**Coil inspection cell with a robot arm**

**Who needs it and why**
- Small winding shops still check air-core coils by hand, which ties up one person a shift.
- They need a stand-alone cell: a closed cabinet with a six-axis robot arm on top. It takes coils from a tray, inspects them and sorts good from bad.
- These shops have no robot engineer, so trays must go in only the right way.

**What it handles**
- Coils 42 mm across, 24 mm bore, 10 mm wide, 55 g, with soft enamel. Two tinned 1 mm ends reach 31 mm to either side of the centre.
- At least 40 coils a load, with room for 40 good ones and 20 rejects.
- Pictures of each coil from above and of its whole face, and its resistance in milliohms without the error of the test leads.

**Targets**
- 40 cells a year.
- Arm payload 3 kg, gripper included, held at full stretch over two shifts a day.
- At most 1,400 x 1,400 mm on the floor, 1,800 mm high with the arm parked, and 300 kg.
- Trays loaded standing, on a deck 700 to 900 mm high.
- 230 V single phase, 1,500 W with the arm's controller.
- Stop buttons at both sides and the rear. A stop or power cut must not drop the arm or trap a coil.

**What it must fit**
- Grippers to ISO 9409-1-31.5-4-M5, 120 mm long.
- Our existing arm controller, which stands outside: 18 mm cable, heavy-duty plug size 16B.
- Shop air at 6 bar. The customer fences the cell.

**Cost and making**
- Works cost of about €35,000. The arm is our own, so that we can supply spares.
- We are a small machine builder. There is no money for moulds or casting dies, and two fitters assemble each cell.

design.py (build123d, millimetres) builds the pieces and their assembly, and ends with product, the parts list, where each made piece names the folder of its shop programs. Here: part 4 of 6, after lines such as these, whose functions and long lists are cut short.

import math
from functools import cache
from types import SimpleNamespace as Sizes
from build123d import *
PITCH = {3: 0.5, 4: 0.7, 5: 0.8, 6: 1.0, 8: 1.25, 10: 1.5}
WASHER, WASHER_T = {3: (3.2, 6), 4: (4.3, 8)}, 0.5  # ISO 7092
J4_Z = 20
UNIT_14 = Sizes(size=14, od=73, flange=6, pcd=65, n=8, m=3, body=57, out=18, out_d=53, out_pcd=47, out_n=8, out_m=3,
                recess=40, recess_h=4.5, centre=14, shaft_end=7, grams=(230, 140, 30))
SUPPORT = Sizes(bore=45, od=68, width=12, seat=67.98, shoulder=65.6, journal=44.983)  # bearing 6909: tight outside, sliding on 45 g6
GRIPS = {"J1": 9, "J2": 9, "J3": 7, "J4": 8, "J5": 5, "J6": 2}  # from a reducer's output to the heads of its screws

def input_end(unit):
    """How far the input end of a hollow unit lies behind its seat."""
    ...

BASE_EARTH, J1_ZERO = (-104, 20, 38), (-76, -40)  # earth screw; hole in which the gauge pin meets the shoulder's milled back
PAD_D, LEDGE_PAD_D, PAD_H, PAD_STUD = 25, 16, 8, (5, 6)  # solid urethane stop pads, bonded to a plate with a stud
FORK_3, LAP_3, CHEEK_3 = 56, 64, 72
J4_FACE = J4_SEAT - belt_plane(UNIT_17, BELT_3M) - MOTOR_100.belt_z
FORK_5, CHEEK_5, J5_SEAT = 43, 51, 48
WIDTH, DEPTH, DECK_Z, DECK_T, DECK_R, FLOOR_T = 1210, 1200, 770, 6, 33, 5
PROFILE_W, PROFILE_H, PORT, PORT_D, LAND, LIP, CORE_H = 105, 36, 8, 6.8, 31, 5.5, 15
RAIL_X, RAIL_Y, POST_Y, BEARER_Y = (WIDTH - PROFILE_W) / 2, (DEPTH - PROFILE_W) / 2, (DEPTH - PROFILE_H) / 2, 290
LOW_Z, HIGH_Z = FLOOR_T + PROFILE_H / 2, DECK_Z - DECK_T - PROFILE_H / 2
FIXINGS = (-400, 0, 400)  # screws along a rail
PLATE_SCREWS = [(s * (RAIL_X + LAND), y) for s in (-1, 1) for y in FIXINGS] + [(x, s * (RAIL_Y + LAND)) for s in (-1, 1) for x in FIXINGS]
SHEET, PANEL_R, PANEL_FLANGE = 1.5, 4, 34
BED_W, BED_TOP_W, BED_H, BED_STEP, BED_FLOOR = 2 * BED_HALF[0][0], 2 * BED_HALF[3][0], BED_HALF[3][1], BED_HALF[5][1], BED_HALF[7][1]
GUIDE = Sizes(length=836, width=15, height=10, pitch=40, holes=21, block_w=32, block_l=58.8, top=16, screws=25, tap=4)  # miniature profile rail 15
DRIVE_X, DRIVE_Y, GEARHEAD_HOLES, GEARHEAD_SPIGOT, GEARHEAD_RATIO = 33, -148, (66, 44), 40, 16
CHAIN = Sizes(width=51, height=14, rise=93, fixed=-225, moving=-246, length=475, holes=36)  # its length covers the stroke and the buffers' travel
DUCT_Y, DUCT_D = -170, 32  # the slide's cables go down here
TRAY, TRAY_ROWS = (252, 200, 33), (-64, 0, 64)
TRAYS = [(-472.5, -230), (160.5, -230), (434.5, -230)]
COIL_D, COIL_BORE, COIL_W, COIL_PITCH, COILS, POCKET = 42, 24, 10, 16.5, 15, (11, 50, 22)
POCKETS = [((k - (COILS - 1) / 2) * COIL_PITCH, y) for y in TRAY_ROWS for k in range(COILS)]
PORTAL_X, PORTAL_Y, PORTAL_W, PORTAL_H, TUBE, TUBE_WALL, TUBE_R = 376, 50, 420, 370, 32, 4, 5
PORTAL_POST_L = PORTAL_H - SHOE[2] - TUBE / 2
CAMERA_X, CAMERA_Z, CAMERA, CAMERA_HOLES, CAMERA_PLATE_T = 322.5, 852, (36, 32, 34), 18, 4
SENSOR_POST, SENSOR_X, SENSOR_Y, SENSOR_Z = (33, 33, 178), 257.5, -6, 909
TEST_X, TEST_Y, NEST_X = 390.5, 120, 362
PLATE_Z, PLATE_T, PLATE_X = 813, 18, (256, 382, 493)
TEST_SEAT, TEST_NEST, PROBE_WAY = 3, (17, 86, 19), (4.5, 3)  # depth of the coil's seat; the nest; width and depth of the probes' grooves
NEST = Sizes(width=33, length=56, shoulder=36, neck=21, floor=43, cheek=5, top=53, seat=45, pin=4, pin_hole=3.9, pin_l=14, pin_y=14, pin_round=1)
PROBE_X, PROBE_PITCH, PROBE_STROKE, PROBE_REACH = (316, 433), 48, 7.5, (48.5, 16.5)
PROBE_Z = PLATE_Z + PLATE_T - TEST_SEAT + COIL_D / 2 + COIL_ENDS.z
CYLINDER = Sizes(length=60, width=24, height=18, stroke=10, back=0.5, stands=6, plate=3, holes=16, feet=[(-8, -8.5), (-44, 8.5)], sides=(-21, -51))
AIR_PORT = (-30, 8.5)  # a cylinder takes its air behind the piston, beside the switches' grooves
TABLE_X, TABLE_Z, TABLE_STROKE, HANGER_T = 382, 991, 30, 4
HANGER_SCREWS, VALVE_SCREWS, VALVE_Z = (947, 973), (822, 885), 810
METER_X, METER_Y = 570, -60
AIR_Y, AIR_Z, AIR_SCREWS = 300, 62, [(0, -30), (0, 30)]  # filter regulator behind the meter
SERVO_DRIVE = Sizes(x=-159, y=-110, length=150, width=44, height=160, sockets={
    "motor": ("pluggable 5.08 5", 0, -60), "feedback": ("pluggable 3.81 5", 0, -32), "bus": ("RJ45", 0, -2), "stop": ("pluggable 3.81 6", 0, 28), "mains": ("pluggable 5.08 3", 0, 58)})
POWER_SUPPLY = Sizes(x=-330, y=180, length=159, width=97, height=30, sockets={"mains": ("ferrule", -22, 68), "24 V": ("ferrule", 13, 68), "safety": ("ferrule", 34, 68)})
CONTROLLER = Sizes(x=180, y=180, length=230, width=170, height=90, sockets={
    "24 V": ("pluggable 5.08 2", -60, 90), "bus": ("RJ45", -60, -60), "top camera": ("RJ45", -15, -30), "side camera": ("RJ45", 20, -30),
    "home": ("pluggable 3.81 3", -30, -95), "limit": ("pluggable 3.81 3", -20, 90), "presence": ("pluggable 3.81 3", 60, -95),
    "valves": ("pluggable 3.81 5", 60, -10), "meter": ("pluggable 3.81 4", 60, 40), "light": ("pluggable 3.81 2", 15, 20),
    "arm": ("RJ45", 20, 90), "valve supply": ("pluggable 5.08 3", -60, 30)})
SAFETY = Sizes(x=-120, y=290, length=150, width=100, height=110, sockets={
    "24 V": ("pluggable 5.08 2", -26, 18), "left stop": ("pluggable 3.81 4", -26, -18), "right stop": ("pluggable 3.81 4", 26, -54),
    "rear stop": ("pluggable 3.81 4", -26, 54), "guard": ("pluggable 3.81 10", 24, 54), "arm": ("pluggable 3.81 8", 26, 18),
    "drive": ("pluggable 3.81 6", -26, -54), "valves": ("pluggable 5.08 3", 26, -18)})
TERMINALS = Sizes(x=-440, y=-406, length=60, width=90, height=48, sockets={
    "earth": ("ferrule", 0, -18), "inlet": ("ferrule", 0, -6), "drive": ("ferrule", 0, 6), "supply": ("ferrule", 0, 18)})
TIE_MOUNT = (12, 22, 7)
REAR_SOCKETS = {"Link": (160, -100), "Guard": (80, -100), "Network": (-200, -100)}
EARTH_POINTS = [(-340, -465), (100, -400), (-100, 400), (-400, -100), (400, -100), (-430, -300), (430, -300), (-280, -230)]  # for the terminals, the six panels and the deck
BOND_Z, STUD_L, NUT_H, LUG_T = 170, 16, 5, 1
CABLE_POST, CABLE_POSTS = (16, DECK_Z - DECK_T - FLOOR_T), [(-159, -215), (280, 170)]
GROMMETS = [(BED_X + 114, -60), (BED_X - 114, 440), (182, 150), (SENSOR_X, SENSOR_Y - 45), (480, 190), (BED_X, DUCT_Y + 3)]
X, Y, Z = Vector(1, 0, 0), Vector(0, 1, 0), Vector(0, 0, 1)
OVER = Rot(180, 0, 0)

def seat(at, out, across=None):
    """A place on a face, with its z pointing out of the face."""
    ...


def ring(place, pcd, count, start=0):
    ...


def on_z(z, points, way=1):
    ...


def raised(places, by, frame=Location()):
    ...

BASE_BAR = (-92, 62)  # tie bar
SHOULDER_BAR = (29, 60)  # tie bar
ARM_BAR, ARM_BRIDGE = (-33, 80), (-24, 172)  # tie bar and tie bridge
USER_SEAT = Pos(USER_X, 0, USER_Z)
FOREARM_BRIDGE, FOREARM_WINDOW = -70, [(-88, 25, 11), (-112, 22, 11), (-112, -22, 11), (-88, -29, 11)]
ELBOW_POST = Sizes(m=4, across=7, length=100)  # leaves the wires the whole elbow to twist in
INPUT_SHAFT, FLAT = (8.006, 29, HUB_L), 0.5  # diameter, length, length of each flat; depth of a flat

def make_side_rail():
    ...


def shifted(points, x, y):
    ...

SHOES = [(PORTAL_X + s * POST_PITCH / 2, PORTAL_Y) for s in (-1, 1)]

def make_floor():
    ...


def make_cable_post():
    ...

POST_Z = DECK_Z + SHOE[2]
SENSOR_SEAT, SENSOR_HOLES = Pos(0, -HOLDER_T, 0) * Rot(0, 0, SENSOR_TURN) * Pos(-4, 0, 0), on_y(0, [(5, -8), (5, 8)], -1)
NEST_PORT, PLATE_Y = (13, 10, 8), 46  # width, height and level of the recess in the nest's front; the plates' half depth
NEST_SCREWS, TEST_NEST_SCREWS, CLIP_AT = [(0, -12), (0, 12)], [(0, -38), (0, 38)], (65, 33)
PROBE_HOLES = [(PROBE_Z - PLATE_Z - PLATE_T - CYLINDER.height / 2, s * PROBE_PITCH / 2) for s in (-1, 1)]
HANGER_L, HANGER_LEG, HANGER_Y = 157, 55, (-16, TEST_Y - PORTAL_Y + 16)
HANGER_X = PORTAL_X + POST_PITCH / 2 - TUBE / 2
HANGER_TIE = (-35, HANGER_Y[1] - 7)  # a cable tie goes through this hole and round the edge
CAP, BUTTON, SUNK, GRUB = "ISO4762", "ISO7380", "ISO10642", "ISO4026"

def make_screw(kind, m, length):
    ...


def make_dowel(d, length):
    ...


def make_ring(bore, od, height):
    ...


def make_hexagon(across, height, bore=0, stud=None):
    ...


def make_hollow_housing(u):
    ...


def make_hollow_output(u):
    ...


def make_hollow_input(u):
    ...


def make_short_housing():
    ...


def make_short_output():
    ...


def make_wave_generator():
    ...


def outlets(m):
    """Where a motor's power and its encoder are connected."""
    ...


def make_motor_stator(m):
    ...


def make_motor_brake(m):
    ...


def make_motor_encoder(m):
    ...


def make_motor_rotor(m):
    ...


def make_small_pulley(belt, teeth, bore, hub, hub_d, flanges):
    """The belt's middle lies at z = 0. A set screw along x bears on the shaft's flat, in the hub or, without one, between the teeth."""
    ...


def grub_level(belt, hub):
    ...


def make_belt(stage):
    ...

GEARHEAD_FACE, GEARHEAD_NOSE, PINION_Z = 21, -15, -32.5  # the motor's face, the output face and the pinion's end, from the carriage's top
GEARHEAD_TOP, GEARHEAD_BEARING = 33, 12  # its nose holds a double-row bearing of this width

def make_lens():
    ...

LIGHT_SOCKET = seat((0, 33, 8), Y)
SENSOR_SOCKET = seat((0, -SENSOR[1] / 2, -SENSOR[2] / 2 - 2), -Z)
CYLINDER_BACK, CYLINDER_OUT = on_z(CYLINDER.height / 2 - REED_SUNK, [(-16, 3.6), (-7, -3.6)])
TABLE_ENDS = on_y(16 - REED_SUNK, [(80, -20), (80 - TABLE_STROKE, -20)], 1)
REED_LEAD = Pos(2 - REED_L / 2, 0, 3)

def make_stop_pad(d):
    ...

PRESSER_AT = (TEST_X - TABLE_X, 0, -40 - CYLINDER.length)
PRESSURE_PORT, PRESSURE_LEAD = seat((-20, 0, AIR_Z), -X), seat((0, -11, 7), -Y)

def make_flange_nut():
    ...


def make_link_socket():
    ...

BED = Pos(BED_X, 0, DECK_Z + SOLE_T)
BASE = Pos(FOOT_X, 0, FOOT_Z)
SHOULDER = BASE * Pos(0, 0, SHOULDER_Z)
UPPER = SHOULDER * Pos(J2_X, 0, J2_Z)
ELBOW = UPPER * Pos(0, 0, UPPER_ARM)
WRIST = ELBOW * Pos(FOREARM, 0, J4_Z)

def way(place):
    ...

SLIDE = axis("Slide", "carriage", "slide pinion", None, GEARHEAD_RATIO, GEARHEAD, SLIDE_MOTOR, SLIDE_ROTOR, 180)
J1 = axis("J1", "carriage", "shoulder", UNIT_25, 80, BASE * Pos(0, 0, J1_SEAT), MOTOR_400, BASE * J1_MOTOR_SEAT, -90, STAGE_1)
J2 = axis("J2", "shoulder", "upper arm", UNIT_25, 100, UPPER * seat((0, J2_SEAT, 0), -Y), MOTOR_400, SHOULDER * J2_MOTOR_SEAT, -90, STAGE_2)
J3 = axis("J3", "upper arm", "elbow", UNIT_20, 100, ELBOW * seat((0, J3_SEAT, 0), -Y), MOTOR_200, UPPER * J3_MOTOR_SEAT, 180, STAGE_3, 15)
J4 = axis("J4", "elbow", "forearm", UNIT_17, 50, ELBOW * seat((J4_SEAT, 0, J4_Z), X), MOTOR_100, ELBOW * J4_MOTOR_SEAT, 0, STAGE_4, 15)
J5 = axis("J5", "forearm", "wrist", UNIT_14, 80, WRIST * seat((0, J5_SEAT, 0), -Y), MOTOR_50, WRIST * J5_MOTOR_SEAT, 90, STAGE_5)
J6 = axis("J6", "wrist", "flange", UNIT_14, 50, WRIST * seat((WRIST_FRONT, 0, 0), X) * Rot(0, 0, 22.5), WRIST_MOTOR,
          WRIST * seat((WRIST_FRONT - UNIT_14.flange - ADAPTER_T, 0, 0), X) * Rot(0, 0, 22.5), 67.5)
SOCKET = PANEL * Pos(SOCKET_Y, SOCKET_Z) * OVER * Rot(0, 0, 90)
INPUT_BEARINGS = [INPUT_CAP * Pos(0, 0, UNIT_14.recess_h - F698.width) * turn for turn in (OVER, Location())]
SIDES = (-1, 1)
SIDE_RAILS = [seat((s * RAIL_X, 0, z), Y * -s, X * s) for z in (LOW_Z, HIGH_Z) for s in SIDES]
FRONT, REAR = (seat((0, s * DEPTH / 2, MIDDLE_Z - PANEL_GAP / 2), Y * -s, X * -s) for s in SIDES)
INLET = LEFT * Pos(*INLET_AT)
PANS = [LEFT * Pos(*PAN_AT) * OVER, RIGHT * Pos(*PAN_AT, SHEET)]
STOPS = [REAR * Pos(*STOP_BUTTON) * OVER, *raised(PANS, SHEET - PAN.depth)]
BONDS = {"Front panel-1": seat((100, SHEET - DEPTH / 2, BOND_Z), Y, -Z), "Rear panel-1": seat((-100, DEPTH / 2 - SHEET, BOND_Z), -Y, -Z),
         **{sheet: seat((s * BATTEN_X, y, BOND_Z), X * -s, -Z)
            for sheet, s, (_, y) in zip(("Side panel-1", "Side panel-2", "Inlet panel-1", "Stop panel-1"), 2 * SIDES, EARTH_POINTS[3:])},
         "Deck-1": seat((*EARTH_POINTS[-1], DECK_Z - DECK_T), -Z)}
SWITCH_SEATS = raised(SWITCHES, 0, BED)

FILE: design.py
CAMERAS = [seat((CAMERA_X, PORTAL_Y, DECK_Z + PORTAL_H - TUBE), -Z, -X), seat((SHOES[0][0] + TUBE / 2, PORTAL_Y, CAMERA_Z), X, -Z)]
CAMERA_PLATES = [camera * seat((0, TUBE / 2, 0), Y, -X) for camera in CAMERAS]
HOLDER = Pos(SENSOR_X, SENSOR_Y - SENSOR_POST[1] / 2, SENSOR_Z)
LIGHT = CAMERAS[0] * Pos(0, 0, CAMERA[2] + 44)
FIXTURE = Pos(TEST_X, TEST_Y, PLATE_Z)
FIXTURE_TOP = PLATE_Z + PLATE_T
PROBE_CYLINDERS = [seat((x, TEST_Y, FIXTURE_TOP + CYLINDER.height / 2), Z, X * -s) for x, s in zip(PROBE_X, SIDES)]
TABLE = Pos(TABLE_X, TEST_Y, TABLE_Z)
PRESSER = TABLE * seat(PRESSER_AT, X, -Z)
RODS = [cylinder * seat((CYLINDER.stands + CYLINDER.plate, 0, 0), X) for cylinder in (*PROBE_CYLINDERS, PRESSER)]
VALVES, METER, CLIP = Pos(HANGER_X, PORTAL_Y, VALVE_Z), Pos(METER_X, METER_Y, DECK_Z), FIXTURE * Pos(*CLIP_AT, PLATE_T)
REGULATOR = Pos(METER_X, AIR_Y, DECK_Z)
REEDS = {"left probes back": PROBE_CYLINDERS[0] * CYLINDER_BACK, "right probes back": PROBE_CYLINDERS[1] * CYLINDER_BACK,
         "table shut": TABLE * TABLE_ENDS[0], "table open": TABLE * TABLE_ENDS[1],
         "presser up": PRESSER * CYLINDER_BACK, "nest empty": PRESSER * CYLINDER_OUT}  # without a coil the presser runs its full stroke
CLAMPS = [BED * Pos(0, y - 10, BED_FLOOR + z + 2) for y, z in ((CHAIN.fixed, 0), (CHAIN.moving, CHAIN.rise - CHAIN.height))]
PISTONS = ("left probes", "right probes", "presser")
COIL_SEATS = [(x, y, DECK_Z + TRAY[2] - POCKET[2]) for x, y in shifted(POCKETS[:2 * COILS], *TRAYS[0])] + [(NEST_X, PORTAL_Y, FIXTURE_TOP + NEST.seat), (TEST_X, TEST_Y, FIXTURE_TOP - TEST_SEAT)]


# ---------------------------------------------------------------- parts list

# The foundry treats the castings to T6 before they are milled; their plans have no step for it
A356, BAR, SECTION, ALU_SHEET = "aluminium A356", "aluminium 6061-T6", "aluminium 6063-T6", "aluminium 5052-H32"
S235, DC01, C45, POM, PA12 = "mild steel S235", "steel DC01", "steel C45", "acetal (POM)", "PA12"
RAIL_SET = f"profile rail and carriage miniature 15, long, {GUIDE.length} long, 6.37 kN"
GEARBOX = f"planetary gearbox 57 mm, {GEARHEAD_TOP - GEARHEAD_NOSE} long, {GEARHEAD_RATIO} to 1, 15 N m, with a sun pinion for the motor's shaft"
AIR_CYLINDER = "guided air cylinder, bore 10, stroke 10, spring return, magnetic piston"
AIR_TABLE = f"air cylinder with slide table, bore 12, stroke {TABLE_STROKE}, double acting, magnetic piston"
BEARING_F698 = "flanged deep groove ball bearing F698-2RS C3, 8 x 19 x 6, 2.24 kN"
BEARING_6909 = "deep groove ball bearing 6909-2RS, 45 x 68 x 12, 14 kN"
RATINGS = {"J1": (63, 137, 270, [-165, 165]), "J2": (87, 157, 202, [-78, 120]), "J3": (40, 82, 270, [-180, 60]),
           "J4": (16, 34, 324, [-160, 160]), "J5": (7.8, 23, 324, [-120, 120]), "J6": (5.4, 18, 324, [-360, 360])}  # N m rated and peak, degrees a second, range

pieces, bodies, where = {}, {"frame": []}, {}


def xyz(vector):
    return [round(value, 3) + 0 for value in Vector(vector)]


def fit(name, body, shape, places, entry):
    """Lists a piece, shares its copies among the bodies named and returns them in their places."""
    pieces[name] = entry
    owners = (body,) if isinstance(body, str) else body
    for k, place in enumerate(places):
        where[f"{name}-{k + 1}"] = place
        bodies.setdefault(owners[k * len(owners) // len(places)], []).append(f"{name}-{k + 1}")
    return [place * shape for place in places]


def made(name, body, maker, places, material, finish, **words):
    return fit(name, body, maker(), places, {"folder": maker.__name__.removeprefix("make_"), "material": material, "finish": finish, **words})


def bought(name, body, shape, places, sold_as, finish=None, grams=None, **words):
    words.update({key: value for key, value in (("finish", finish), ("grams", grams)) if value})
    return fit(name, body, shape, places, {"bought": sold_as, **words})


def screws(name, body, kind, m, length, places):
    """On the slide, the arm and the cylinders, all go in with medium thread lock; those of the reducers are class 12.9."""
    return bought(name, body, make_screw(kind, m, length), places, f"{kind} M{m}x{length}")


def dowels(name, body, d, length, places):
    return bought(name, body, make_dowel(d, length), places, f"ISO2338 {d}x{length}")


def threads(places, d, depth, pitch=None, male=False):
    return [{"male": male, "d": d, "pitch": pitch or PITCH[d], "from": xyz(place.position), "to": xyz(place.position - way(place) * depth)} for place in places]


def flange_nuts(name, places):
    return bought(name, "frame", make_flange_nut(), places, "serrated flange nut M5, class 8, zinc plated, DIN 6923", "zinc steel", 2.1,
                  material="steel, class 8", threads=threads([Pos(0, 0, NUT_H)], 5, NUT_H))


def rear_socket(name, sold_as):
    return bought(f"{name} socket", "frame", make_link_socket(), [REAR * Pos(*REAR_SOCKETS[name]) * OVER], f"one-piece M12 panel socket, {sold_as}", "nickel", 21, threads=threads([Location()], 16, 15, 1.5, True))


def lens(name, camera, focal):
    return bought(name, "frame", make_lens(), raised([camera], CAMERA[2]), f"C-mount lens {focal} mm", "#12ffb4 paint", 85, threads=threads([Location()], 25.4, 4, 0.794, True) + threads([Pos(0, 0, 44)], 30.5, 5, 0.5))


def motor_part(a, part):
    m, k = a.motor, ("stator", "rotor", "brake", "encoder").index(part)
    sold_as = (f"AC servo motor {m.watts} W, {m.frame} frame, short shaft {m.shaft} x {m.shaft_l}, 200 V, {m.torque} N m, 3000 rpm, 6000 rpm at most, "
               + (f"24 V brake {m.hold} N m, " if m.brake else "") + f"23 bit absolute encoder, {m.outlet}")
    shape = (make_motor_stator, make_motor_rotor, make_motor_brake, make_motor_encoder)[k](m)
    body, place = (f"{a.name} rotor", a.rotor) if part == "rotor" else (a.on, a.stator)
    tapped = {"threads": threads([Pos(0, 0, m.shaft_l)], 3, m.tap)} if m.tap and part == "rotor" else {}
    return bought(f"{a.name} {part}", body, shape, [place], sold_as, "steel" if part == "rotor" else "#1292b4 paint", m.grams[k], **tapped)


def reducer_part(a, part):
    u, k = a.unit, ("circular spline", "flexspline", "wave generator").index(part)
    if u is UNIT_14:
        shape, kind = (make_short_housing, make_short_output, make_wave_generator)[k](), "short unit"
    else:
        shape, kind = (make_hollow_housing, make_hollow_output, make_hollow_input)[k](u), "high-torque " * (a is J2) + "hollow unit"
    tapped = (threads(ring(Pos(0, 0, u.out), u.out_pcd, u.out_n), u.out_m, 7 if u is UNIT_14 else 1.5 * u.out_m) if k == 1
              else threads(ring(Pos(0, 0, -input_end(u)) * OVER, u.in_pcd, 6), 3, 4.6) if k == 2 and u is not UNIT_14 else [])
    body, place = ((a.on, a.housing), (a.moves, a.output), (f"{a.name} {'input' if a.stage else 'rotor'}", a.input))[k]
    return bought(f"{a.name} {part}", body, shape, [place], f"strain wave reducer, {kind} {u.size}, {a.ratio} to 1, {RATINGS[a.name][0]} N m, with crossed roller bearing",
                  "steel", u.grams[k], threads=tapped)


def motor_screws(a):
    m = a.motor
    return screws(f"{a.name} motor screw", a.on, CAP, m.m, m.flange + m.plate + 2 * (not a.stage), ring(a.stator * Pos(0, 0, -m.flange) * OVER, m.pcd, 4, 45))


def reducer_screws(a, length):
    return screws(f"{a.name} reducer screw", a.on, CAP, a.unit.m, length, ring(a.housing * Pos(0, 0, a.unit.flange), a.unit.pcd, a.unit.n))


def output_ring(a, below=0):
    return ring(a.output * Pos(0, 0, a.unit.out + GRIPS[a.name] - below), a.unit.out_pcd, a.unit.out_n)


def output_screws(a, length):
    return screws(f"{a.name} output screw", a.moves, CAP, a.unit.out_m, length, output_ring(a))


def output_washers(a):
    m = a.unit.out_m
    return bought(f"{a.name} output washer", a.moves, make_ring(*WASHER[m], WASHER_T), output_ring(a, WASHER_T), f"plain washer M{m}, small series, 300 HV, ISO 7092", "zinc steel", material="hardened steel, 300 HV")


def stop_pads(name, body, d, places):
    m, stud = PAD_STUD
    return bought(name, body, make_stop_pad(d), places, f"urethane bumper {d} x {PAD_H}, 90 Shore A, bonded to a steel plate with stud M{m} x {stud}", "black rubber",
                  material="TPU", threads=threads([Location()], m, stud, male=True))


def stop_pin(a, stop, places):
    return bought(f"{a.name} stop pin", a.moves, make_dowel(stop.pin, stop.length), raised(places, -stop.sunk, WRIST),
                  f"hardened dowel pin {stop.pin} m6 x {stop.length}, steel, ISO 8734", "ground steel", stop.length / 10, material="hardened steel, 60 HRC")


def tie_post(name, body, post, place):
    return bought(name, body, make_hexagon(post.across, post.length, stud=(post.m, post.m)), [place], f"hexagon standoff M{post.m} x {post.length}, male", "zinc steel",
                  material="free-cutting steel 11SMnPb30", threads=threads([Location()], post.m, post.m, male=True))


def pulley_screws(a):
    web = a.stage.belt.width / 2 + 1.5
    return screws(f"{a.name} pulley screw", f"{a.name} input", CAP, 3, int(web) + 4, ring(a.pulley * Pos(0, 0, web), a.unit.in_pcd, 6))


HUBS = {60: (7, 26, 6), 40: (6, 17, 5)}  # the motor pulleys' hubs: length, diameter, set screw


def motor_pulley(a):
    b, (hub, hub_d, _) = a.stage.belt, HUBS[a.motor.frame]
    return bought(f"{a.name} motor pulley", f"{a.name} rotor", make_small_pulley(b, a.stage.small, a.motor.shaft, hub, hub_d, SIDES), [a.small],
                  f"timing pulley {b.pitch}M, {a.stage.small} teeth, {b.width} wide, bore {a.motor.shaft}", "aluminium", material=BAR,
                  threads=threads([seat((hub_d / 2, 0, grub_level(b, hub)), X)], 4, (hub_d - a.motor.shaft) / 2))


def set_screw(a):
    hub, _, length = HUBS[a.motor.frame]
    return screws(f"{a.name} set screw", f"{a.name} rotor", GRUB, 4, length, [a.small * seat((a.motor.shaft / 2 - FLAT + length, 0, grub_level(a.stage.belt, hub)), X)])


def belt(a):
    b, teeth = a.stage.belt, a.stage.teeth
    return bought(f"{a.name} belt", a.on, make_belt(a.stage), [a.belt], f"timing belt {b.pitch}M, {b.pitch} mm pitch, {b.width} wide, endless, {teeth * b.pitch} long, {teeth} teeth",
                  "black rubber", material="rubber CR")


# ---------------------------------------------------------------- order of assembly


def copies(*names):
    return [copy for name in names for copy in where if name in (copy, copy.rpartition("-")[0])]


def put(toward, travel, *names):
    """One step; a name with @ is a group. Several moves are given as two tuples, from the piece's place outward."""
    moves = {"path": [xyz(v * t) for v, t in zip(toward, travel)]} if isinstance(travel, tuple) else {"from": xyz(toward), "travel": travel}
    return [{"put": [name for name in names if name[0] == "@"] + copies(*names), **moves}]


def drive_in(*names, travel=45):
    """Steps for screws and the like, which come in along their own axes."""
    steps = {}
    for name in names:
        for copy in copies(name):
            steps.setdefault((name, *xyz(way(where[copy]))), []).append(copy)
    return [{"put": some, "from": list(key[1:]), "travel": travel} for key, some in steps.items()]


def group(name, toward, travel, steps):
    return [{"group": name, "steps": steps}] + put(toward, travel, "@" + name)


def reducer_step(a):
    return put(way(a.output), 40, *(f"{a.name} {part}" for part in ("circular spline", "flexspline", "wave generator")))


def short_unit_steps(a, screw):
    """The wave generator is screwed to its shaft, and the rest of the unit is pushed over it."""
    return drive_in(f"{a.name} wave generator", screw) + put(way(a.output), 40, f"{a.name} circular spline", f"{a.name} flexspline")


def motor_step(a):
    return put(-way(a.plate), 40, *(f"{a.name} {part}" for part in ("stator", "rotor", "brake", "encoder"))) + drive_in(f"{a.name} motor screw", travel=120)


def reducer_steps(a):
    return (group(f"{a.name} reducer", way(a.output), 80, reducer_step(a) + drive_in(f"{a.name} pulley", f"{a.name} pulley screw"))
            + drive_in(f"{a.name} reducer screw"))


def motor_steps(a, toward, travel, *more):
    steps = drive_in(f"{a.name} motor plate", *more) + motor_step(a) + drive_in(f"{a.name} motor pulley", f"{a.name} set screw")
    return (group(f"{a.name} motor", toward, travel, steps) + [{"put": [f"{a.name} belt-1"], "in_place": "wound"}]  # slipped over the pulleys while the plate is slack
            + drive_in(f"{a.name} plate screw", travel=170))


def support_step(k):
    return put(-Y, 40, f"Support bearing inner ring-{k}", f"Support bearing outer ring-{k}")


def bonded(name):
    """A painted sheet with its earth stud; the outer nut comes off again for the lead."""
    k = list(BONDS).index(name) + 1
    return drive_in(name, f"Earth stud-{k}", f"Earth stud nut-{k}", f"Stud lug nut-{k}")


def stop_pan(k):
    """A pan with its button, on a fixed side sheet."""
    fixings = [f"Pan {kind}-{4 * k - j}" for kind in ("screw", "nut") for j in range(4)]
    return drive_in(f"Stop pan-{k}") + put(way(PANS[k - 1]), 45, *fixings[:4]) + put(-way(PANS[k - 1]), 45, *fixings[4:]) + drive_in(f"Emergency stop-{k + 1}", f"Stop ring nut-{k + 1}", travel=80)


def cabinet_steps():
    low, high = ([copy for copy in copies("Post sleeve") if s * way(where[copy]).Z > 0] for s in SIDES)
    rear = bonded("Rear panel-1") + drive_in("Emergency stop-1", "Stop ring nut-1", "Link socket", "Guard socket", "Network socket", "Socket nut")
    top = put(Z, 50, "High cross rail", "Bearer") + drive_in("High rail screw") + put(Y, DEPTH, "Side rail-3", "Side rail-4")
    frame = (put(Z, 50, "Low cross rail") + drive_in("Low rail screw") + put(Y, DEPTH, "Side rail-1", "Side rail-2") + put(Z, 50, *low)
             + put(Z, 50, "Left post", "Right post") + put(Z, 50, *high) + group("top frame", Z, 50, top) + drive_in("Post screw")
             + put(-Z, 30, "Floor") + put(Z, DECK_Z, "Cable post") + drive_in("Floor screw", "Earth screw", "Earth screw nut", "Earth lug nut"))
    deck = (bonded("Deck-1") + drive_in("Tray dowel", "Grommet", "Sensor post", "Sensor post screw") + put(-Y, 30, "Sensor holder")
            + drive_in("Holder screw"))
    inlet = (bonded("Inlet panel-1") + stop_pan(1) + put(-X, 70, "Mains inlet")
             + drive_in("Inlet screw", "Inlet nut", "Tie mount-1", "Tie mount screw-1", "Tie mount nut"))
    return (group("cabinet frame", Z, 50, frame) + drive_in("Servo drive", "Power supply", "Cell controller", "Safety controller", "Terminal block")
            + drive_in("Control screw", travel=200) + put(Z, 45, *copies("Tie mount")[1:]) + put(Z, 45, *copies("Tie mount screw")[1:])
            + group("front panel", -Y, 60, bonded("Front panel-1")) + group("rear panel", Y, 60, rear)
            + put(Y, 110, *copies("Panel shim")[:len(FIXINGS)]) + put(-Y, 110, *copies("Panel shim")[len(FIXINGS):])
            + [step for screw in copies("Panel screw") for step in put((way(where[screw]), -Y, X), (30, where[screw].position.Y / 4, WIDTH), screw)]
            + put(-X, 60, "Batten-1", "Batten-2") + put(X, 60, "Batten-3", "Batten-4") + drive_in("Batten screw")
            + group("inlet panel", -X, 80, inlet) + group("stop panel", X, 80, bonded("Stop panel-1") + stop_pan(2)) + drive_in("Fixed panel screw")
            + group("deck", Z, 50, deck) + drive_in("Deck screw"))


def slide_steps():
    guides = drive_in("Guide rail", "Guide screw") + put(-Y, 480, "Guide block-1", "Guide block-3") + put(Y, 400, "Guide block-2", "Guide block-4")
    gearhead = put(Z, 30, "Gearhead case", "Gearhead output", "Gearhead input") + drive_in("Pinion key") + put(-Z, 30, "Pinion") + drive_in("Pinion screw") + motor_step(SLIDE)
    carriage = put(Z, 30, "Carriage plate") + put(-Z, 30, "Switch flag") + drive_in("Flag screw", "Buffer block-3", "Striker screw")
    base = put(Z, 30, "Base") + reducer_steps(J1) + motor_steps(J1, -Z, 170) + drive_in("Foot dowel") + drive_in("Base earth screw", travel=110)
    return (drive_in("Sole plate", "Bed", "Bed screw") + put(-X, 40, "Left gusset") + put(X, 40, "Right gusset") + drive_in("Gusset screw", "Gusset foot screw") + guides
            + drive_in("Buffer block-1", "Buffer block-2", "Buffer block screw", "End buffer", "Buffer screw", "Rack", "Rack screw", "Home sensor", "Limit sensor", "Sensor screw", "Energy chain")
            + put((Z, Y, Z), (14, 30, 100), "Cable clamp-1") + drive_in("Chain screw")
            + group("carriage", (Z, Y, Z), (20, 60, 100), carriage) + drive_in("Block screw", "Bottom cover") + group("base", Z, 100, base) + drive_in("Foot screw")
            + group("slide drive", Z, 60, gearhead) + drive_in("Gearhead screw")
            + put(-X, 160, "Chain riser") + drive_in("Cable clamp-2", "Riser screw"))

def arm_steps():
    upper_arm = (put(Y, 30, "Shoulder cheek") + reducer_steps(J2) + put(-Y, 60, "Upper arm") + drive_in("J2 output washer", "J2 output screw", travel=90) + support_step(1))
    outer, inner = (put(way(place), 30, f"Input bearing inner ring-{k}", f"Input bearing outer ring-{k}") for k, place in enumerate(INPUT_BEARINGS, 1))
    j5_reducer = (put(Y, 40, "J5 input shaft") + outer + put(-Y, 40, "J5 input cap") + inner  # each bearing is pressed on by its inner ring
                  + drive_in("O-ring-1") + short_unit_steps(J5, "Hub screw-1") + drive_in("J5 pulley", "J5 pulley screw"))
    j6_drive = drive_in("J6 motor adapter", "J6 shaft seal", "O-ring-2") + motor_step(J6) + short_unit_steps(J6, "Hub screw-2")
    return (put(Z, 40, "Shoulder") + drive_in("J1 output washer", "J1 output screw", "J1 cable sleeve", "J1 sleeve screw", travel=180)
            + drive_in("Shoulder lid", "Lid screw", "J2 stop pad", "J2 forward stop pad", "J1 stop buffer", "J1 stop screw")
            + group("upper arm", Y, 150, upper_arm) + drive_in("Shoulder dowel", "Shoulder cheek screw") + drive_in("Trunnion-1", "J2 trunnion screw", travel=70)
            + motor_steps(J2, Y, 130)
            + drive_in("J3 stop pad") + reducer_steps(J3) + put(-Y, 130, "Elbow housing") + drive_in("J3 output washer", "J3 output screw", travel=100) + support_step(2) + put(-Y, 30, "Upper arm cheek")
            + drive_in("Upper arm dowel", "Upper arm cheek screw", "Trunnion-2", "J3 trunnion screw") + motor_steps(J3, Y, 110)
            + reducer_steps(J4) + motor_steps(J4, -X, 180, "Tie post") + drive_in("Belt window plug")
            + group("forearm", X, 30, put(X, 30, "Forearm") + drive_in("J4 stop pin")) + drive_in("J4 output washer", "J4 output screw", "J4 cable sleeve", "J4 sleeve screw", travel=190)
            + group("J5 reducer", Y, 40, j5_reducer) + drive_in("J5 reducer screw") + put(-Y, 100, "Wrist body") + drive_in("J5 output washer", "J5 output screw", travel=90)
            + drive_in("J5 stop pin", "Wrist tie strip", "Tie strip screw", "Wrist tie post") + support_step(3) + put(-Y, 30, "Forearm cheek") + drive_in("Forearm dowel", "Forearm cheek screw", "Trunnion-3", "J5 trunnion screw")
            + motor_steps(J5, Y, 100) + group("J6 drive", X, 110, j6_drive)
            + drive_in("Output housing", "J6 reducer screw", "Tool flange", "J6 output screw", "User socket", "User socket screw"))


def cover_steps():
    door = drive_in("Battery door") + put(-X, 20, "Standoff") + drive_in("Battery board", "Board screw")
    panel = put(-X, 30, "Connector plate") + drive_in("Base connector", "Connector screw", "Arm cable clamp", "Arm cable clamp screw")
    return (group("connector panel", -X, 40, panel) + drive_in("Connector plate screw") + group("battery door", -X, 50, door) + drive_in("Door screw")
            + put(Y, 50, "Shoulder cover", "Upper arm belt cover", "Forearm cover-2") + put(-Y, 50, "Shoulder cap", "Upper arm cable cover", "Forearm cover-1")
            + [{"put": ["Shoulder rear cover-1"], "path": [[-3, 0, 0], [0, 0, 30], [-40, 0, 0]]}] + put(-X, 60, "Elbow cover")
            + drive_in("Shoulder cover screw", "Rear cover screw", "Cap screw", "Upper arm cover screw", "Elbow cover screw", "Forearm cover screw")
            + group("left panel", -X, 45, bonded("Side panel-1")) + group("right panel", X, 45, bonded("Side panel-2")) + drive_in("Side panel screw"))


def station_steps():
    portal = drive_in("Portal shoe", "Portal left post", "Portal right post") + put(Z, 50, "Portal beam")
    nest = drive_in("Nest plate", "Inspection nest", "Nest pin", "Inspection nest screw")
    probes = [group(PISTONS[k - 1], Z, 60, put(Z, 30, f"Cylinder-{k}", f"Piston rod-{k}") + put(X * SIDES[k - 1], 60, f"Cylinder switch-{k}")
                    + drive_in(f"Probe holder-{k}", f"Rod screw-{2 * k - 1}", f"Rod screw-{2 * k}", probe)) for k, probe in ((1, "Long probe"), (2, "Short probe"))]
    presser = (put(Z, 30, "Table hanger") + put(-Z, 30, "Slide table body", "Slide table") + drive_in("Table screw")
               + put((X, Y), (60, 20), "Cylinder switch-4") + put((X, Y), (30, 20), "Cylinder switch-3")
               + group("presser cylinder", -Y, 40, put(Z, 30, "Cylinder-3", "Piston rod-3") + put(Z, 70, "Cylinder switch-5", "Cylinder switch-6"))
               + drive_in("Presser screw", "Presser pad", "Rod screw-5", "Rod screw-6"))
    return (drive_in("Fixture riser", "Fixture pillar", "Probe plate") + group("nest", Z, 40, nest) + drive_in("Fixture screw", "Test nest", "Test nest screw", travel=80)
            + probes[0] + probes[1] + drive_in("Cylinder screw", "Wire clip", "Clip screw", "Feed tray", "Output tray", "Reject tray") + put(Z, 60, "Coil")
            + put(-Y, 30, "Presence sensor") + drive_in("Presence sensor screw")
            + group("portal", Z, 200, portal) + drive_in("Shoe screw", "Camera plate")
            + group("top camera", -Y, 120, drive_in("Top camera", "Top lens", "Cone light")) + group("side camera", Z, 120, drive_in("Side camera", "Side lens"))
            + drive_in("Camera screw") + put(Y, 60, "Valve block") + drive_in("Valve screw", travel=55) + group("presser unit", Y, 120, presser)
            + drive_in("Hanger screw", "Air regulator", "Regulator screw", "Pressure switch", "Resistance meter", "Meter screw"))


# ---------------------------------------------------------------- joints

ARM = ((J1, Z), (J2, Y), (J3, Y), (J4, X), (J5, Y), (J6, X))


def joint(name, kind, on, moves, place, along, **words):
    return {"name": name, "type": kind, "on": on, "moves": moves, "at": xyz(place.position), "axis": xyz(along), **words}


def arm_joints(a, along):
    shafts = [("rotor", a.rotor)] + [("input", a.input)] * bool(a.stage)
    return ([joint(a.name, "hinge", a.on, a.moves, a.output, along, range=RATINGS[a.name][3])]
            + [joint(f"{a.name} {shaft}", "hinge", a.on, f"{a.name} {shaft}", place, along) for shaft, place in shafts])


def arm_couples(a):
    n = a.name
    gear = {"follows": f"{n} {'input' if a.stage else 'rotor'}", "drive": n, "ratio": -a.ratio, "between": [f"{n} wave generator-1", f"{n} flexspline-1"], "unit": True}
    return [gear] + [{"follows": f"{n} rotor", "drive": f"{n} input", "between": [f"{n} motor pulley-1", f"{n} pulley-1"], "belt": f"{n} belt-1"}] * bool(a.stage)


def reach(seconds, *values, **more):
    return {"move": dict(zip(("slide", *RATINGS), values), **more), "seconds": seconds}


def bearing_seat(centre):
    """The tight bore of a support bearing, whose outer ring turns."""
    return {"at": list(centre), "d": SUPPORT.seat, "size": "JS7", "position": 0.05, "ra": 1.6}


def dowel_holes(y, points, d=5):
    return [{"at": [x, y, z], "d": d, "size": "H7", "position": 0.035} for x, z in points]


def axis_bore(centre, d, position=0.03):
    """The seat of a reducer or a trunnion; the two of a joint share one axis."""
    return {"at": list(centre), "d": d, "size": "H7", "position": position}


def joined(kind, name, *others):
    """Joins the copies of a piece to the others, shared evenly among them."""
    some, hosts = copies(name), copies(*others)
    return [[copy, hosts[k * len(hosts) // len(some)], kind] for k, copy in enumerate(some)]


# ---------------------------------------------------------------- wiring

COLOURS = ("brown", "blue", "black", "white", "grey", "pink", "violet", "orange", "red", "yellow")
EARTHED = {"PE": "green-yellow", "SCREEN": "screen"}
PLUGGED = {"J1": "J1 sleeve screw-1", "J2": "J2 plate screw-1", "J3": "J3 plate screw-1", "J4": "J4 plate screw-1", "J5": "J5 plate screw-1", "J6": "J6 reducer screw-1"}
POWER_PINS, SIGNAL_PINS = 36, 50  # of the base connector's modules
J3_PLUGS = {"power": ("Micro-Fit 2x3", 4), "encoder": ("DF11 2x4", -54)}  # plug pairs under the upper arm's cable cover, with their x


def at(frame, *points):
    return [xyz((frame * Pos(*point)).position) for point in points]


def end(on, by, place, **words):
    """A socket or terminal that faces along its place's z, with its pins along x."""
    return {"on": on, "by": by, "at": xyz(place.position), "out": xyz(way(place)), "row": xyz(place.x_axis.direction), **words}


def tie(on, frame, point, along, **words):
    return {"tie": on, **breakout(frame, point, along), **words}


def stuck(on, frame, point, along):
    """A stick-on cable clip."""
    return {"by": "tape", "on": on, **breakout(frame, point, along)}


def breakout(frame, point, along):
    return {"at": at(frame, point)[0], "along": xyz(along)}


def braided(*via):
    """A run through a trunnion, sleeved against chafing."""
    return {"via": list(via), "cover": "braid"}


def motor_ends(a, **words):
    m = a.motor
    part = "encoder" if m.outlet == "tail sockets" else "brake" if m.brake else "stator"
    kinds = {"leads with plugs": ("lead", "lead"), "moulded cables": ("mould", "mould")}.get(m.outlet, ("Micro-Fit 2x3", "JST GH 7"))
    return {f"{a.name} {name}": end(f"{a.name} {part}-1", by, a.stator * place, **words) for name, by, place in zip(("power", "encoder"), kinds, outlets(m))}


def j3_plug(name, up, **words):
    by, x = J3_PLUGS[name]
    return end("Upper arm cheek-1", by, UPPER * seat((x, -CHEEK_3 - 6, 166), Z * up), **words)


def motor_wires(a, k):
    """Three phases, earth and brake; the encoder's back-up."""
    n, pin = a.name, 6 * k
    size, amps = {400: ("AWG22", 2.8), 200: ("AWG24", 1.6), 100: ("AWG26", 1.1), 50: ("AWG26", 0.8)}[a.motor.watts]
    power = [("U", size, "red", amps), ("V", size, "white", amps), ("W", size, "black", amps), ("PE", "AWG20", "green-yellow", 0),
             ("BRAKE+", "AWG26", "brown", 0.3), ("BRAKE-", "AWG26", "blue", 0.3)]
    return ([[f"{n}_{net}", f"base.{pin + j}", f"{n} power.{j}", f"{gauge} PTFE flex {colour}", load] for j, (net, gauge, colour, load) in enumerate(power, 1)]
            + [[net, f"battery.{2 * k + j}", f"{n} encoder.{4 + j}", f"AWG28 PTFE flex {colour}", 0.001] for j, net, colour in ((1, "VBAT", "pink"), (2, "GND", "black"))])


def encoder_cable(a, k):
    """Supply and data in two pairs under one screen, which has a contact of its own at each end."""
    cores = (("5V", "orange", 0.15), ("0V", "grey", 0.15), ("SD+", "violet", 0.03), ("SD-", "yellow", 0.03))
    return {"kind": "4x0.08 screened twisted pair PTFE flex robot cable", "d": 2.4, "from": "base", "to": f"{a.name} encoder",
            "cores": [[f"{a.name}_{net}", str(POWER_PINS + 5 * k + j), str(j), colour, load] for j, (net, colour, load) in enumerate(cores, 1)]
            + [[f"{a.name}_SCREEN", str(POWER_PINS + 5 * k + 5), "7", "screen", 0]]}


def arm_harness():
    contacts = at(SOCKET, *((5.5 * (k // 6 - 6), 4.6 * (k % 6 - 2.5), -8) for k in range(POWER_PINS)), *((3.2 * (k // 5) + 3.6, 4.6 * (k % 5 - 2), -8) for k in range(SIGNAL_PINS)))
    user = WRIST * USER_SEAT * Pos(0, 0, -12) * OVER
    *encoders, last = (encoder_cable(a, k) for k, (a, _) in enumerate(ARM))
    return {
        "name": "Arm", "after": "J1 sleeve screw-1",
        "ends": {"base": end("Base connector-1", "ferrule", SOCKET * Pos(0, 0, -8) * OVER, pins={str(k): point for k, point in enumerate(contacts, 1)}),
                 "battery": {"board": "Battery board-1", "ref": "J1"},
                 "user": end("User socket-1", "JST PH 4", user),
                 # The J6 encoder cable's jacket ends before J5: its twisted pairs and drain wire go through the wrist loose, in the braid
                 "J6 cores": {"by": "strip", "body": J5.on, **breakout(WRIST, (FOREARM_BRIDGE + 10, -CHEEK_5 - 3.3, 0), X)},
                 **{name: one for a, _ in ARM for name, one in motor_ends(a, after=PLUGGED[a.name]).items()},
                 **{f"J3 {name}": j3_plug(name, 1, mates=f"J3 {name} lead.plug", after=PLUGGED["J3"]) for name in J3_PLUGS}},
        "holds": {"base bar": tie("Base-1", BASE, (BASE_BAR[0], 0, BASE_BAR[1] + 8.5), Y),
                  "shoulder bar": tie("Shoulder-1", SHOULDER, (SHOULDER_BAR[0] - 8.5, -24, SHOULDER_BAR[1]), -Y),
                  "arm bar": tie("Upper arm-1", UPPER, (ARM_BAR[0] + 8, -20, ARM_BAR[1]), -Y, after="J2 trunnion screw-1"),
                  "arm bridge": tie("Upper arm cheek-1", UPPER, (ARM_BRIDGE[0], -CHEEK_3 - 3.3, ARM_BRIDGE[1]), Z, after="J3 trunnion screw-1"),
                  "elbow post": tie("Tie post-1", ELBOW, (J4_FACE - ELBOW_POST.length + 4, 0, J4_Z + 4.3), X, after="J4 plate screw-1"),
                  "forearm bridge": tie("Forearm cheek-1", WRIST, (FOREARM_BRIDGE, -CHEEK_5 - 2.8, 0), X, after="J5 trunnion screw-1"),
                  "J1": breakout(BASE, (22, -58, 48), X),
                  "J2": breakout(SHOULDER, (-62, -36, 33), Y),
                  "J6": tie("Wrist tie post-1", WRIST, (7.5, -49, 0), Y, after="J6 reducer screw-1")},
        "runs": [["base", 160, *at(BASE, (-140, 52, 100), (-102, 45, 76)), "base bar"],
                 ["battery", 185, *at(BASE, (-150, -22, 90), (-125, 32, 84), (-98, 32, 76)), "base bar"],
                 ["base bar", 165, *at(BASE, (-84, -32, 70), (-35, -55, 55)), "J1"],
                 ["base bar", 420, *at(BASE, (-86, -26, 60), (-62, -32, 32), (-26, -16, 18), (-3, -2, 42), (0, 0, 80), (0, 0, 135)), *at(SHOULDER, (2, 0, 12), (12, 4, 38), (20, -8, 58)), "shoulder bar"],
                 ["shoulder bar", 140, *at(SHOULDER, (12, -55, 54), (-22, -70, 42), (-54, -58, 34)), "J2"],
                 braided("shoulder bar", 315, *at(SHOULDER, (20, -60, 66), (20, -78, 100)),
                         *at(UPPER, (0, -78, -24), (0, -67, -4), (0, -45, 0), (-2, -15, 6), (-16, 3, 42), (-24, 0, 70)), "arm bar"),
                 ["arm bridge", 60, *at(UPPER, (-20, -78, 190), (-8, -79, 197), (2, -78, 189)), "J3 power"],
                 ["arm bridge", 68, *at(UPPER, (-28, -78, 190), (-40, -79, 197), (-52, -78, 188)), "J3 encoder"],
                 ["arm bar", 122, *at(UPPER, (-24, -40, 92), (-24, -47, 120), (-24, -70, 144)), "arm bridge"],
                 braided("arm bridge", 265, *at(ELBOW, (-18, -82, -70), (-6, -83, -28), (-1, -74, -5), (-2, -52, 0), (-14, -35, 4), (-38, -30, 12), (-51, -16, 20), (-43, -3, 24)), "elbow post"),
                 ["elbow post", 115, *at(ELBOW, (-17, 10, 22), (-24, 24, 14), (-46, 22, 2), (-54, 8, -9)), "J4 power"],
                 ["elbow post", 150, *at(ELBOW, (-12, 12, 22), (-20, 30, 10), (-42, 28, -12), (-52, 10, -27)), "J4 encoder"],
                 ["elbow post", 289, *at(ELBOW, (75, 0, J4_Z)), *at(WRIST, (-136, 0, 0), (-121, -9, 0), (-116, -30, 0), (-108, -50, 0), (-92, -55, 0)), "forearm bridge"],
                 ["forearm bridge", 95, *at(WRIST, (-56, -54, -9), (-63, -54, -22), (-80, -58, -21), (-90, -53, -14)), "J5 power"],
                 ["forearm bridge", 125, *at(WRIST, (-54, -54, -12), (-66, -56, -27), (-84, -63, -17), (-89, -60, 3)), "J5 encoder"],
                 ["forearm bridge", 175, *at(WRIST, (-59, -53, 9), (-68, -53, 21), (-88, -50, 25), (-92, -32, 28), (-86, 0, 30), (-94, 24, 30), (-110, 18, 28)), "user"],
                 ["forearm bridge", 10, "J6 cores"], braided("J6 cores", 84, *at(WRIST, (-42, -61, 0), (-20, -70, 0), (0, -66, 0)), "J6"),
                 *([a.name, length, plug] for a, tails in ((J1, (42, 45)), (J2, (50, 42)), (J6, (19, 31))) for plug, length in zip(motor_ends(a), tails))],
        "wires": [wire for k, (a, _) in enumerate(ARM) for wire in motor_wires(a, k)]
        + [[f"USER{j}", f"base.{POWER_PINS + SIGNAL_PINS - 4 + j}", f"user.{j}", f"AWG26 PTFE flex {colour}", 0.5] for j, colour in enumerate(COLOURS[:4], 1)]
        + [[net, f"J6 cores.{pin}", f"J6 encoder.{pin}", f"AWG28 PTFE flex {colour if load else 'green'}", load] for net, _, pin, colour, load in last["cores"]],
        "cables": [*encoders, {**last, "to": "J6 cores"}]}


def j3_leads():
    """The J3 motor's own leads, which come out through the cheek's window."""
    wires, encoder = motor_wires(J3, 2), encoder_cable(J3, 2)
    ways = {"power": (125, (-21, -32, 112), (-12, -58, 128), (-6, -77, 140)), "encoder": (130, (-33, -32, 112), (-41, -58, 128), (-47, -77, 142))}
    own = {**encoder, "from": "plug", "to": "motor", "cores": [[net, pin, pin, *rest] for net, _, pin, *rest in encoder["cores"]]}
    return [{"name": f"J3 {name} lead", "after": PLUGGED["J3"],
             "ends": {"motor": motor_ends(J3, pitch=1.2)[f"J3 {name}"], "plug": j3_plug(name, -1, mates=f"Arm.J3 {name}")},
             "runs": [["motor", length, *at(UPPER, *points), "plug"]],
             "wires": [[net, f"plug.{to[-1]}", f"motor.{to[-1]}", *rest] for net, _, to, *rest in wires if name in to],
             "cables": [own] * (name == "encoder")} for name, (length, *points) in ways.items()]


def base_earth():
    ends = {"contact": end("Base connector-1", "ferrule", SOCKET * Pos(36.5, 0, -8) * OVER), "casting": end("Base earth screw-1", "ring M4", BASE * seat(BASE_EARTH, Z, -X))}
    return {"name": "Base earth", "after": "@connector panel", "ends": ends, "runs": [["casting", 160, "contact"]], "wires": [["PE", "contact.1", "casting.1", "1.5 mm2 flex green-yellow"]]}


def port(name, unit, key, **words):
    by, u, v = unit.sockets[key]
    return end(f"{name}-1", by, Pos(unit.x + u, unit.y + v, FLOOR_T + unit.height), **words)


def cable(kind, d, a, b, nets=(), amps=0.1):
    cores = [[net, str(k), str(k), EARTHED.get(net, COLOURS[k - 1]), amps * (net not in EARTHED)] for k, net in enumerate(nets, 1)]
    return {"kind": kind, "d": d, "from": a, "to": b, **({"cores": cores} if nets else {"amps": amps})}


def lead(name, a, b, run, kind, d, nets=(), amps=0.1, **holds):
    """A harness of one cable or hose."""
    return {"name": name, "after": "Meter screw-1", "ends": {"a": a, "b": b}, "holds": holds, "runs": [["a", *run, "b"]], "cables": [cable(kind, d, "a", "b", nets, amps)]}


def slide_harness():
    x, y = CABLE_POSTS[0]
    return {
        "name": "Slide", "after": "Riser screw-1",
        "ends": {**motor_ends(SLIDE), **{key: port("Servo drive", SERVO_DRIVE, key, fitted_in_place=True) for key in ("motor", "feedback")}},
        "holds": {**{name: {"by": f"Cable clamp-{k + 1}", **breakout(CLAMPS[k], (0, 0, 5), -Y)} for k, name in enumerate(("fixed", "moving"))},
                  **{name: tie("Cable post-1", Location(), (x, y + CABLE_POST[0] / 2 + 4.5, z), -Z) for name, z in (("high", 560), ("low", 330))}},
        "runs": [["Slide power", 95, "moving"], ["Slide encoder", 98, "moving"],
                 {"via": ["moving", CHAIN.length - 20, "fixed"], "chain": True},
                 ["fixed", 320, *at(BED, (0, -205, 31), (0, -175, 21), (0, DUCT_Y + 3, -10), (0, DUCT_Y, -80)), "high"],
                 {"via": ["high", 231, "low"], "cover": "ties"}, ["low", 165, "motor"], ["low", 180, "feedback"]],
        "cables": [cable("4x0.25 screened robot cable", 5, "Slide power", "motor", ("U", "V", "W", "PE", "SCREEN"), 1.1),
                   cable("4x0.14 screened twisted pair robot cable", 4, "Slide encoder", "feedback", ("ENC_5V", "ENC_0V", "SD+", "SD-", "SCREEN"), 0.15)]}


def floor_lug(k, toward):
    return end(f"Earth screw-{k + 1}", "ring M5", seat((*EARTH_POINTS[k], FLOOR_T + NUT_H), toward, Z))


def earth_leads():
    """From the bare floor plate, which the inlet earths, to each painted panel and to the deck."""
    leads = []
    for k, (name, stud) in enumerate(zip(("Front panel", "Rear panel", "Left panel", "Right panel", "Inlet panel", "Stop panel", "Deck"), BONDS.values()), 1):
        lug = end(f"Earth stud-{k}", "ring M5", stud * seat((0, 0, 1 + NUT_H), X))
        holds = {"post": tie("Cable post-1", Pos(*CABLE_POSTS[0]), (0, -CABLE_POST[0] / 2 - 2, 400), Z)} if name == "Deck" else {}
        leads.append({"name": f"{name} earth", "after": f"@{name.lower()}", "ends": {"floor": floor_lug(k, X if holds else -way(stud)), "sheet": lug}, "holds": holds,
                      "runs": [["floor", *([440, "post", 415] if holds else [240 if name in ("Inlet panel", "Stop panel") else 330, *at(stud, (45, 0, 25), (85, 0, 120))]), "sheet"]], "wires": [["PE", "floor.1", "sheet.1", "2.5 mm2 flex green-yellow"]]})
    return leads


def mains_leads():
    """One jacketed cable from the inlet to the terminals, and one from these to each unit, tied down on the way."""
    def terminal(key):
        return port("Terminal block", TERMINALS, key, pitch=12)

    def mains(name, a, b, run, size, d, amps):
        holds = {stop: tie(stop, where[stop], (0, 7, TIE_MOUNT[2] + d / 2), where[stop].y_axis.direction) for stop in run if isinstance(stop, str)}
        return {**lead(name, a, b, run, f"3x{size} mains cable 300 V", d, ("L", "N", "PE"), amps, **holds), "after": "Fixed panel screw-1"}

    ties = copies("Tie mount")
    return [
        mains("Mains", end("Mains inlet-1", "ferrule", INLET * Pos(0, 0, 50), pitch=10), terminal("inlet"), [200, ties[0], 250], 1.5, 7.1, 3),
        mains("Drive mains", terminal("drive"), port("Servo drive", SERVO_DRIVE, "mains"), [170, ties[1], 180, ties[2], 135, ties[3], 270], 0.75, 5.7, 1.5),
        mains("Supply mains", terminal("supply"), port("Power supply", POWER_SUPPLY, "mains", pitch=9.5), [200, ties[4], 210, ties[5], 220, ties[6], 155], 0.75, 5.7, 1.5),
        {"name": "Floor earth", "after": "Fixed panel screw-1", "ends": {"terminal": terminal("earth"), "floor": floor_lug(0, -X)},
         "runs": [["terminal", 140, "floor"]], "wires": [["PE", "terminal.1", "floor.1", "2.5 mm2 flex green-yellow"]]}]


def socket_back(name, by="solder"):
    return end(f"{name} socket-1", by, REAR * Pos(*REAR_SOCKETS[name], 15), pitch=1.8)


def safety_leads():
    """Each button, the fence's door, the button outside the fence and the arm's controller have two channels of their own to the safety controller."""

    def safety(key):
        return port("Safety controller", SAFETY, key, keyed="coding pins")

    def channels(net):
        return tuple(f"{net}{k}{side}" for k in (1, 2) for side in ("", "_RETURN"))

    def button(k, side, run, **holds):
        contacts = end(f"Emergency stop-{k + 1}", "ferrule", STOPS[k] * OVER * Pos(0, 0, SHEET + 40), pitch=5)
        return lead(f"{side.title()} stop", contacts, safety(f"{side} stop"), run, "4x0.25 cable", 4.5, channels(f"{side.upper()}_STOP"), **holds)

    left, right = (tie(f"Cable post-{k + 1}", Pos(*CABLE_POSTS[k], 480), -side * (CABLE_POST[0] / 2 + 2.5), -Z) for k, side in enumerate((X, Y)))
    bearer = stuck("Bearer-1", Location(), (400, -BEARER_Y - 42, HIGH_Z - PROFILE_H / 2 - 2.5), Y)
    return [
        button(0, "rear", [720]), button(1, "left", [505, "post", 675], post=left), button(2, "right", [205, "bearer", 645, "post", 575], bearer=bearer, post=right),
        lead("Guard", socket_back("Guard"), safety("guard"), [495], "10x0.14 cable", 5.8, (*channels("DOOR"), *channels("FENCE_STOP"), "RESET", "RESET_RETURN")),
        lead("Arm link", socket_back("Link"), safety("arm"), [520], "8x0.25 cable", 6, channels("CELL_STOP") + channels("ARM_STOP")),
        lead("Stop circuit", safety("drive"), port("Servo drive", SERVO_DRIVE, "stop", keyed="coding pins"), [415], "6x0.25 cable", 5.4, (*channels("STO"), "QUICK_STOP", "0V")),
        lead("Valve supply", safety("valves"), port("Cell controller", CONTROLLER, "valve supply"), [290], "3x0.5 cable", 5, ("SAFE_24V", "0V", "STOPPED"), 0.3),
        lead("Safety supply", port("Power supply", POWER_SUPPLY, "safety", pitch=9.5), safety("24 V"), [235], "2x0.75 cable", 5.2, ("+24V", "0V"), 0.5)]


def cabinet_leads():
    return [
        lead("24 V", port("Power supply", POWER_SUPPLY, "24 V", pitch=9.5), port("Cell controller", CONTROLLER, "24 V"),
             [630, [-300, 235, 120], [-120, 180, 170], [100, 265, 180]], "2x0.75 cable", 5.2, ("+24V", "0V"), 3.2),
        lead("Drive bus", port("Servo drive", SERVO_DRIVE, "bus"), port("Cell controller", CONTROLLER, "bus", keyed="labels"),
             [520, [-145, -95, 250], [-20, 20, 270], [105, 110, 200]], "Cat6 cable", 5),
        lead("Arm network", socket_back("Network", "lead"), port("Cell controller", CONTROLLER, "arm", keyed="labels"), [550], "Cat6 cable", 5)]


def station_harness():
    """Cameras, sensors, valves and meter: down through the deck's grommets and along a post to the cell controller."""

    def down(grommet, u=0, v=0):
        (x, y), post = GROMMETS[grommet], Pos(*CABLE_POSTS[1])
        return [[x + u, y + v, DECK_Z + h] for h in (8, -55)] + at(post, (5, -24, 630)) * (x > post.position.X) + ["high"]

    sensor, camera = ("3x0.14 cable", 3, ("+24V", "0V", "SIGNAL")), ("Cat6 PoE cable", 5, ())
    back = seat((0, CAMERA[1] / 2, 22), Y)
    devices = {
        "top camera": (end("Top camera-1", "M12 8", CAMERAS[0] * back), *camera),
        "side camera": (end("Side camera-1", "M12 8", CAMERAS[1] * back), *camera),
        "home": (end("Home sensor-1", "lead", SWITCH_SEATS[0] * seat((0, -13, 3), -Y), pitch=1.2), *sensor),
        "limit": (end("Limit sensor-1", "lead", SWITCH_SEATS[1] * seat((0, 13, 3), Y), pitch=1.2), *sensor),
        "presence": (end("Presence sensor-1", "M8 3", HOLDER * SENSOR_SEAT * SENSOR_SOCKET), *sensor),
        "light": (end("Cone light-1", "M8 3", LIGHT * LIGHT_SOCKET), "2x0.14 cable", 3, ("LIGHT", "0V")),
        "valves": (end("Valve block-1", "ferrule", VALVES * seat((-12, 20, 12), Y), pitch=3.5), "5x0.14 cable", 4, ("+24V", "0V", "IO_LINK", "VALVE_24V", "VALVE_0V")),
        "meter": (end("Resistance meter-1", "ferrule", METER * seat((26, 40, 22), Y), pitch=3.5), "4x0.14 screened twisted pair cable", 4, ("+24V", "0V", "A", "B"))}
    x, y, z = SHOES[0][0], PORTAL_Y + TUBE / 2 + 3, POST_Z + PORTAL_POST_L
    return {
        "name": "Station", "after": "Meter screw-1",
        "ends": {**{name: device[0] for name, device in devices.items()},
                 **{f"{name} port": port("Cell controller", CONTROLLER, name, fitted_in_place=True, keyed="labels") for name in devices}},
        "holds": {"beam": tie("Portal beam-1", Location(), (x + 70, y, z), -X), "right post": stuck("Portal right post-1", Pos(*SHOES[1]), (TUBE / 2 + 2.2, 0, 792), Y),
                  **{name: tie("Portal left post-1", Location(), (x, y, h), -Z) for name, h in (("post", 1020), ("foot", 910))},
                  **{name: tie("Cable post-2", Pos(*CABLE_POSTS[1]), (-CABLE_POST[0] / 2 - 6.5, 0, h), -Z) for name, h in (("high", 560), ("low", 330))}},
        "runs": [["top camera", 160, [CAMERA_X, 132, 1098], [CAMERA_X - 8, 130, z], [CAMERA_X - 35, 85, z], "beam", 170, [x + 10, y + 2, z - 10], "post",
                  110, "foot", 420, [x - 2, 95, 860], [x - 3, 143, 812], *down(2, -3)],
                 ["light", 180, [CAMERA_X, 135, 1040], [CAMERA_X - 25, 90, z - 12], "beam"],
                 ["side camera", 370, [x + 32, 135, 846], [x + 8, 150, 812], *down(2, 3)],
                 ["home", 602, *at(BED, (113, -70, 32)), *down(0)],
                 ["limit", 838, *at(BED, (-113, 430, 32)), *down(1)],
                 ["presence", 452, *down(3)],
                 ["valves", 530, [538, 125, 810], [495, 175, 800], *down(4, -2, -2)],
                 ["meter", 65, "right post", 580, [580, 120, 792], [545, 175, 796], [505, 195, 798], *down(4, 2, 2)],
                 {"via": ["high", 231, "low"], "cover": "ties"}, *(["low", 285 if name in ("home", "limit") else 255, f"{name} port"] for name in devices)],
        "cables": [cable(kind, d, name, f"{name} port", nets) for name, (_, kind, d, nets) in devices.items()]}


def probe_harness():
    tails = [end(f"{name} probe-{k + 1}", "solder", rod_end * Pos(*hole, -3) * OVER) for name, rod_end in zip(("Long", "Short"), RODS) for k, hole in enumerate(PROBE_HOLES)]
    names = [("FORCE", "SENSE")[k // 2] + "-+"[tail["at"][1] > TEST_Y] for k, tail in enumerate(tails)]
    return {
        "name": "Probes", "after": "Meter screw-1",
        "ends": {"meter": end("Resistance meter-1", "ferrule", METER * seat((26, 40, 60), Y), pitch=5), **{f"p{k}": tail for k, tail in enumerate(tails)}},
        "holds": {"plate": {"by": "Wire clip-1", **breakout(CLIP, (0, 7, 2), X)}},
        "runs": [*([f"p{k}", (185, 220, 110, 60)[k], [tail["at"][0] + 14 * tail["out"][0], tail["at"][1] + 8, PROBE_Z], [(320, 435)[k // 2], 162, 840], "plate"] for k, tail in enumerate(tails)),
                 {"via": ["plate", 300, [560, 150, 832], [597, 100, 830], "meter"], "cover": "twisted"}],
        "wires": [[net, f"p{k}.1", f"meter.{k + 1}", f"AWG26 PTFE flex {COLOURS[k]}", 1] for k, net in enumerate(names)]}

def air_looms():
    """Each cylinder's hoses and switch leads run together to the valve terminal, whose inputs are on its top."""
    ports = [(f"Cylinder-{k}", place * Pos(*AIR_PORT, CYLINDER.height / 2)) for k, place in enumerate((*PROBE_CYLINDERS, PRESSER), 1)]
    ports += [("Slide table body-1", TABLE * seat((x, 16, -8), Y)) for x in (90, 36)]
    valves = [VALVES * seat((u, 20, z), Y) for u, z in ((-10, 12), (-36, 12), (-10, 34), (-10, 72), (-10, 53))]
    switches = {name: end(f"Cylinder switch-{k}", "lead", place * REED_LEAD, pitch=1) for k, (name, place) in enumerate(REEDS.items(), 1)}
    switches["air pressure"] = end("Pressure switch-1", "lead", REGULATOR * PRESSURE_PORT * PRESSURE_LEAD, pitch=1)
    lines = {f"air {k}": (end(on, "fitting", place), end("Valve block-1", "fitting", valve), "PU hose", 4, (), 0) for k, ((on, place), valve) in enumerate(zip(ports, valves), 1)}
    lines.update({name: (switch, end("Valve block-1", "ferrule", VALVES * Pos(-41 + 5 * k, 12, 87) * Rot(0, 0, 90), pitch=3.5),
                         "2x0.14 robot cable", 2.6, ("+24V", name.upper().replace(" ", "_")), 0.01) for k, (name, switch) in enumerate(switches.items())})

    def loom(title, holds, runs):
        own = {run[0]: lines[run[0]] for run in runs if run[0] in lines}
        return {"name": title, "after": "Meter screw-1", "holds": holds, "runs": runs,
                "ends": {key: one for name, line in own.items() for key, one in zip((name, f"{name} port"), line)},
                "cables": [cable(kind, d, name, f"{name} port", nets, amps) for name, (_, _, kind, d, nets, amps) in own.items()]}

    return [
        loom("Probe loom", {name: stuck(f"{name.title()} plate-1", FIXTURE, (x, PLATE_Y + off, PLATE_T / 2), X) for name, x, off in (("nest", -65, 3), ("probe", 88, 4.2))},
             [["left probes back", 95, [296, 136, 864], [303, 165, 840], "nest"], ["air 1", 130, [285, 145, 874], [290, 170, 848], "nest"], ["nest", 156, "probe"],
              ["right probes back", 115, [452, 135, 866], [446, 170, 840], "probe"], ["air 2", 150, [462, 132, 876], [450, 172, 864], [445, 176, 830], "probe"],
              ["probe", 145, [530, 150, 822], "air 1 port"], ["probe", 125, [510, 145, 822], "air 2 port"],
              *(["probe", 180, [512, 145, 850], [516, 90, 915], f"{side} probes back port"] for side in ("left", "right"))]),
        loom("Presser loom", {"hanger": tie("Table hanger-1", Pos(HANGER_X, PORTAL_Y, TABLE_Z), (HANGER_TIE[0], HANGER_Y[1] + 5.4, 0), X)},
             [["table shut", 95, [462, 160, 978], "hanger"], ["table open", 120, [440, 162, 974], "hanger"],
              ["air 4", 165, [468, 165, 983], [448, 165, 986], [455, 146, 990], "hanger"], ["air 5", 135, [432, 165, 985], "hanger"],
              *([name, length, [415, 140, z], [408, 180, 935], [430, 175, 980], "hanger"] for name, length, z in (("presser up", 245, 912), ("nest empty", 252, 903))),
              ["air 3", 170, [445, 130, 921], [480, 146, 945], [494, 142, 980], "hanger"],
              *(["hanger", length, [541, 125, 970], [541, 105, 900], f"air {k} port"] for k, length in ((3, 200), (4, 170), (5, 185))),
              *(["hanger", 140, [545, 115, 975], f"{name} port"] for name in list(REEDS)[2:])]),
        loom("Air pressure", {}, [["air pressure", 265, [543, 180, 880], "air pressure port"]]),
        lead("Air supply", end("Air regulator-1", "fitting", REGULATOR * seat((0, -20, AIR_Z), -Y)), end("Valve block-1", "fitting", VALVES * seat((-34, 20, 68), Y)), [228], "PU hose 6x4", 6, amps=0)]


if __name__ == "__main__":
    assembly = Compound(children=[
        *made("Floor", "frame", make_floor, [Location()], ALU_SHEET, "aluminium"),  # Floor
        *screws("Floor screw", "frame", SUNK, 5, 12, on_z(0, PLATE_SCREWS + CABLE_POSTS, -1)),  # Floor screw
        *made("Cable post", "frame", make_cable_post, on_z(FLOOR_T, CABLE_POSTS), BAR, "aluminium"),  # Cable post
        *made("Side rail", "frame", make_side_rail, SIDE_RAILS, SECTION, "aluminium"),  # Side rail
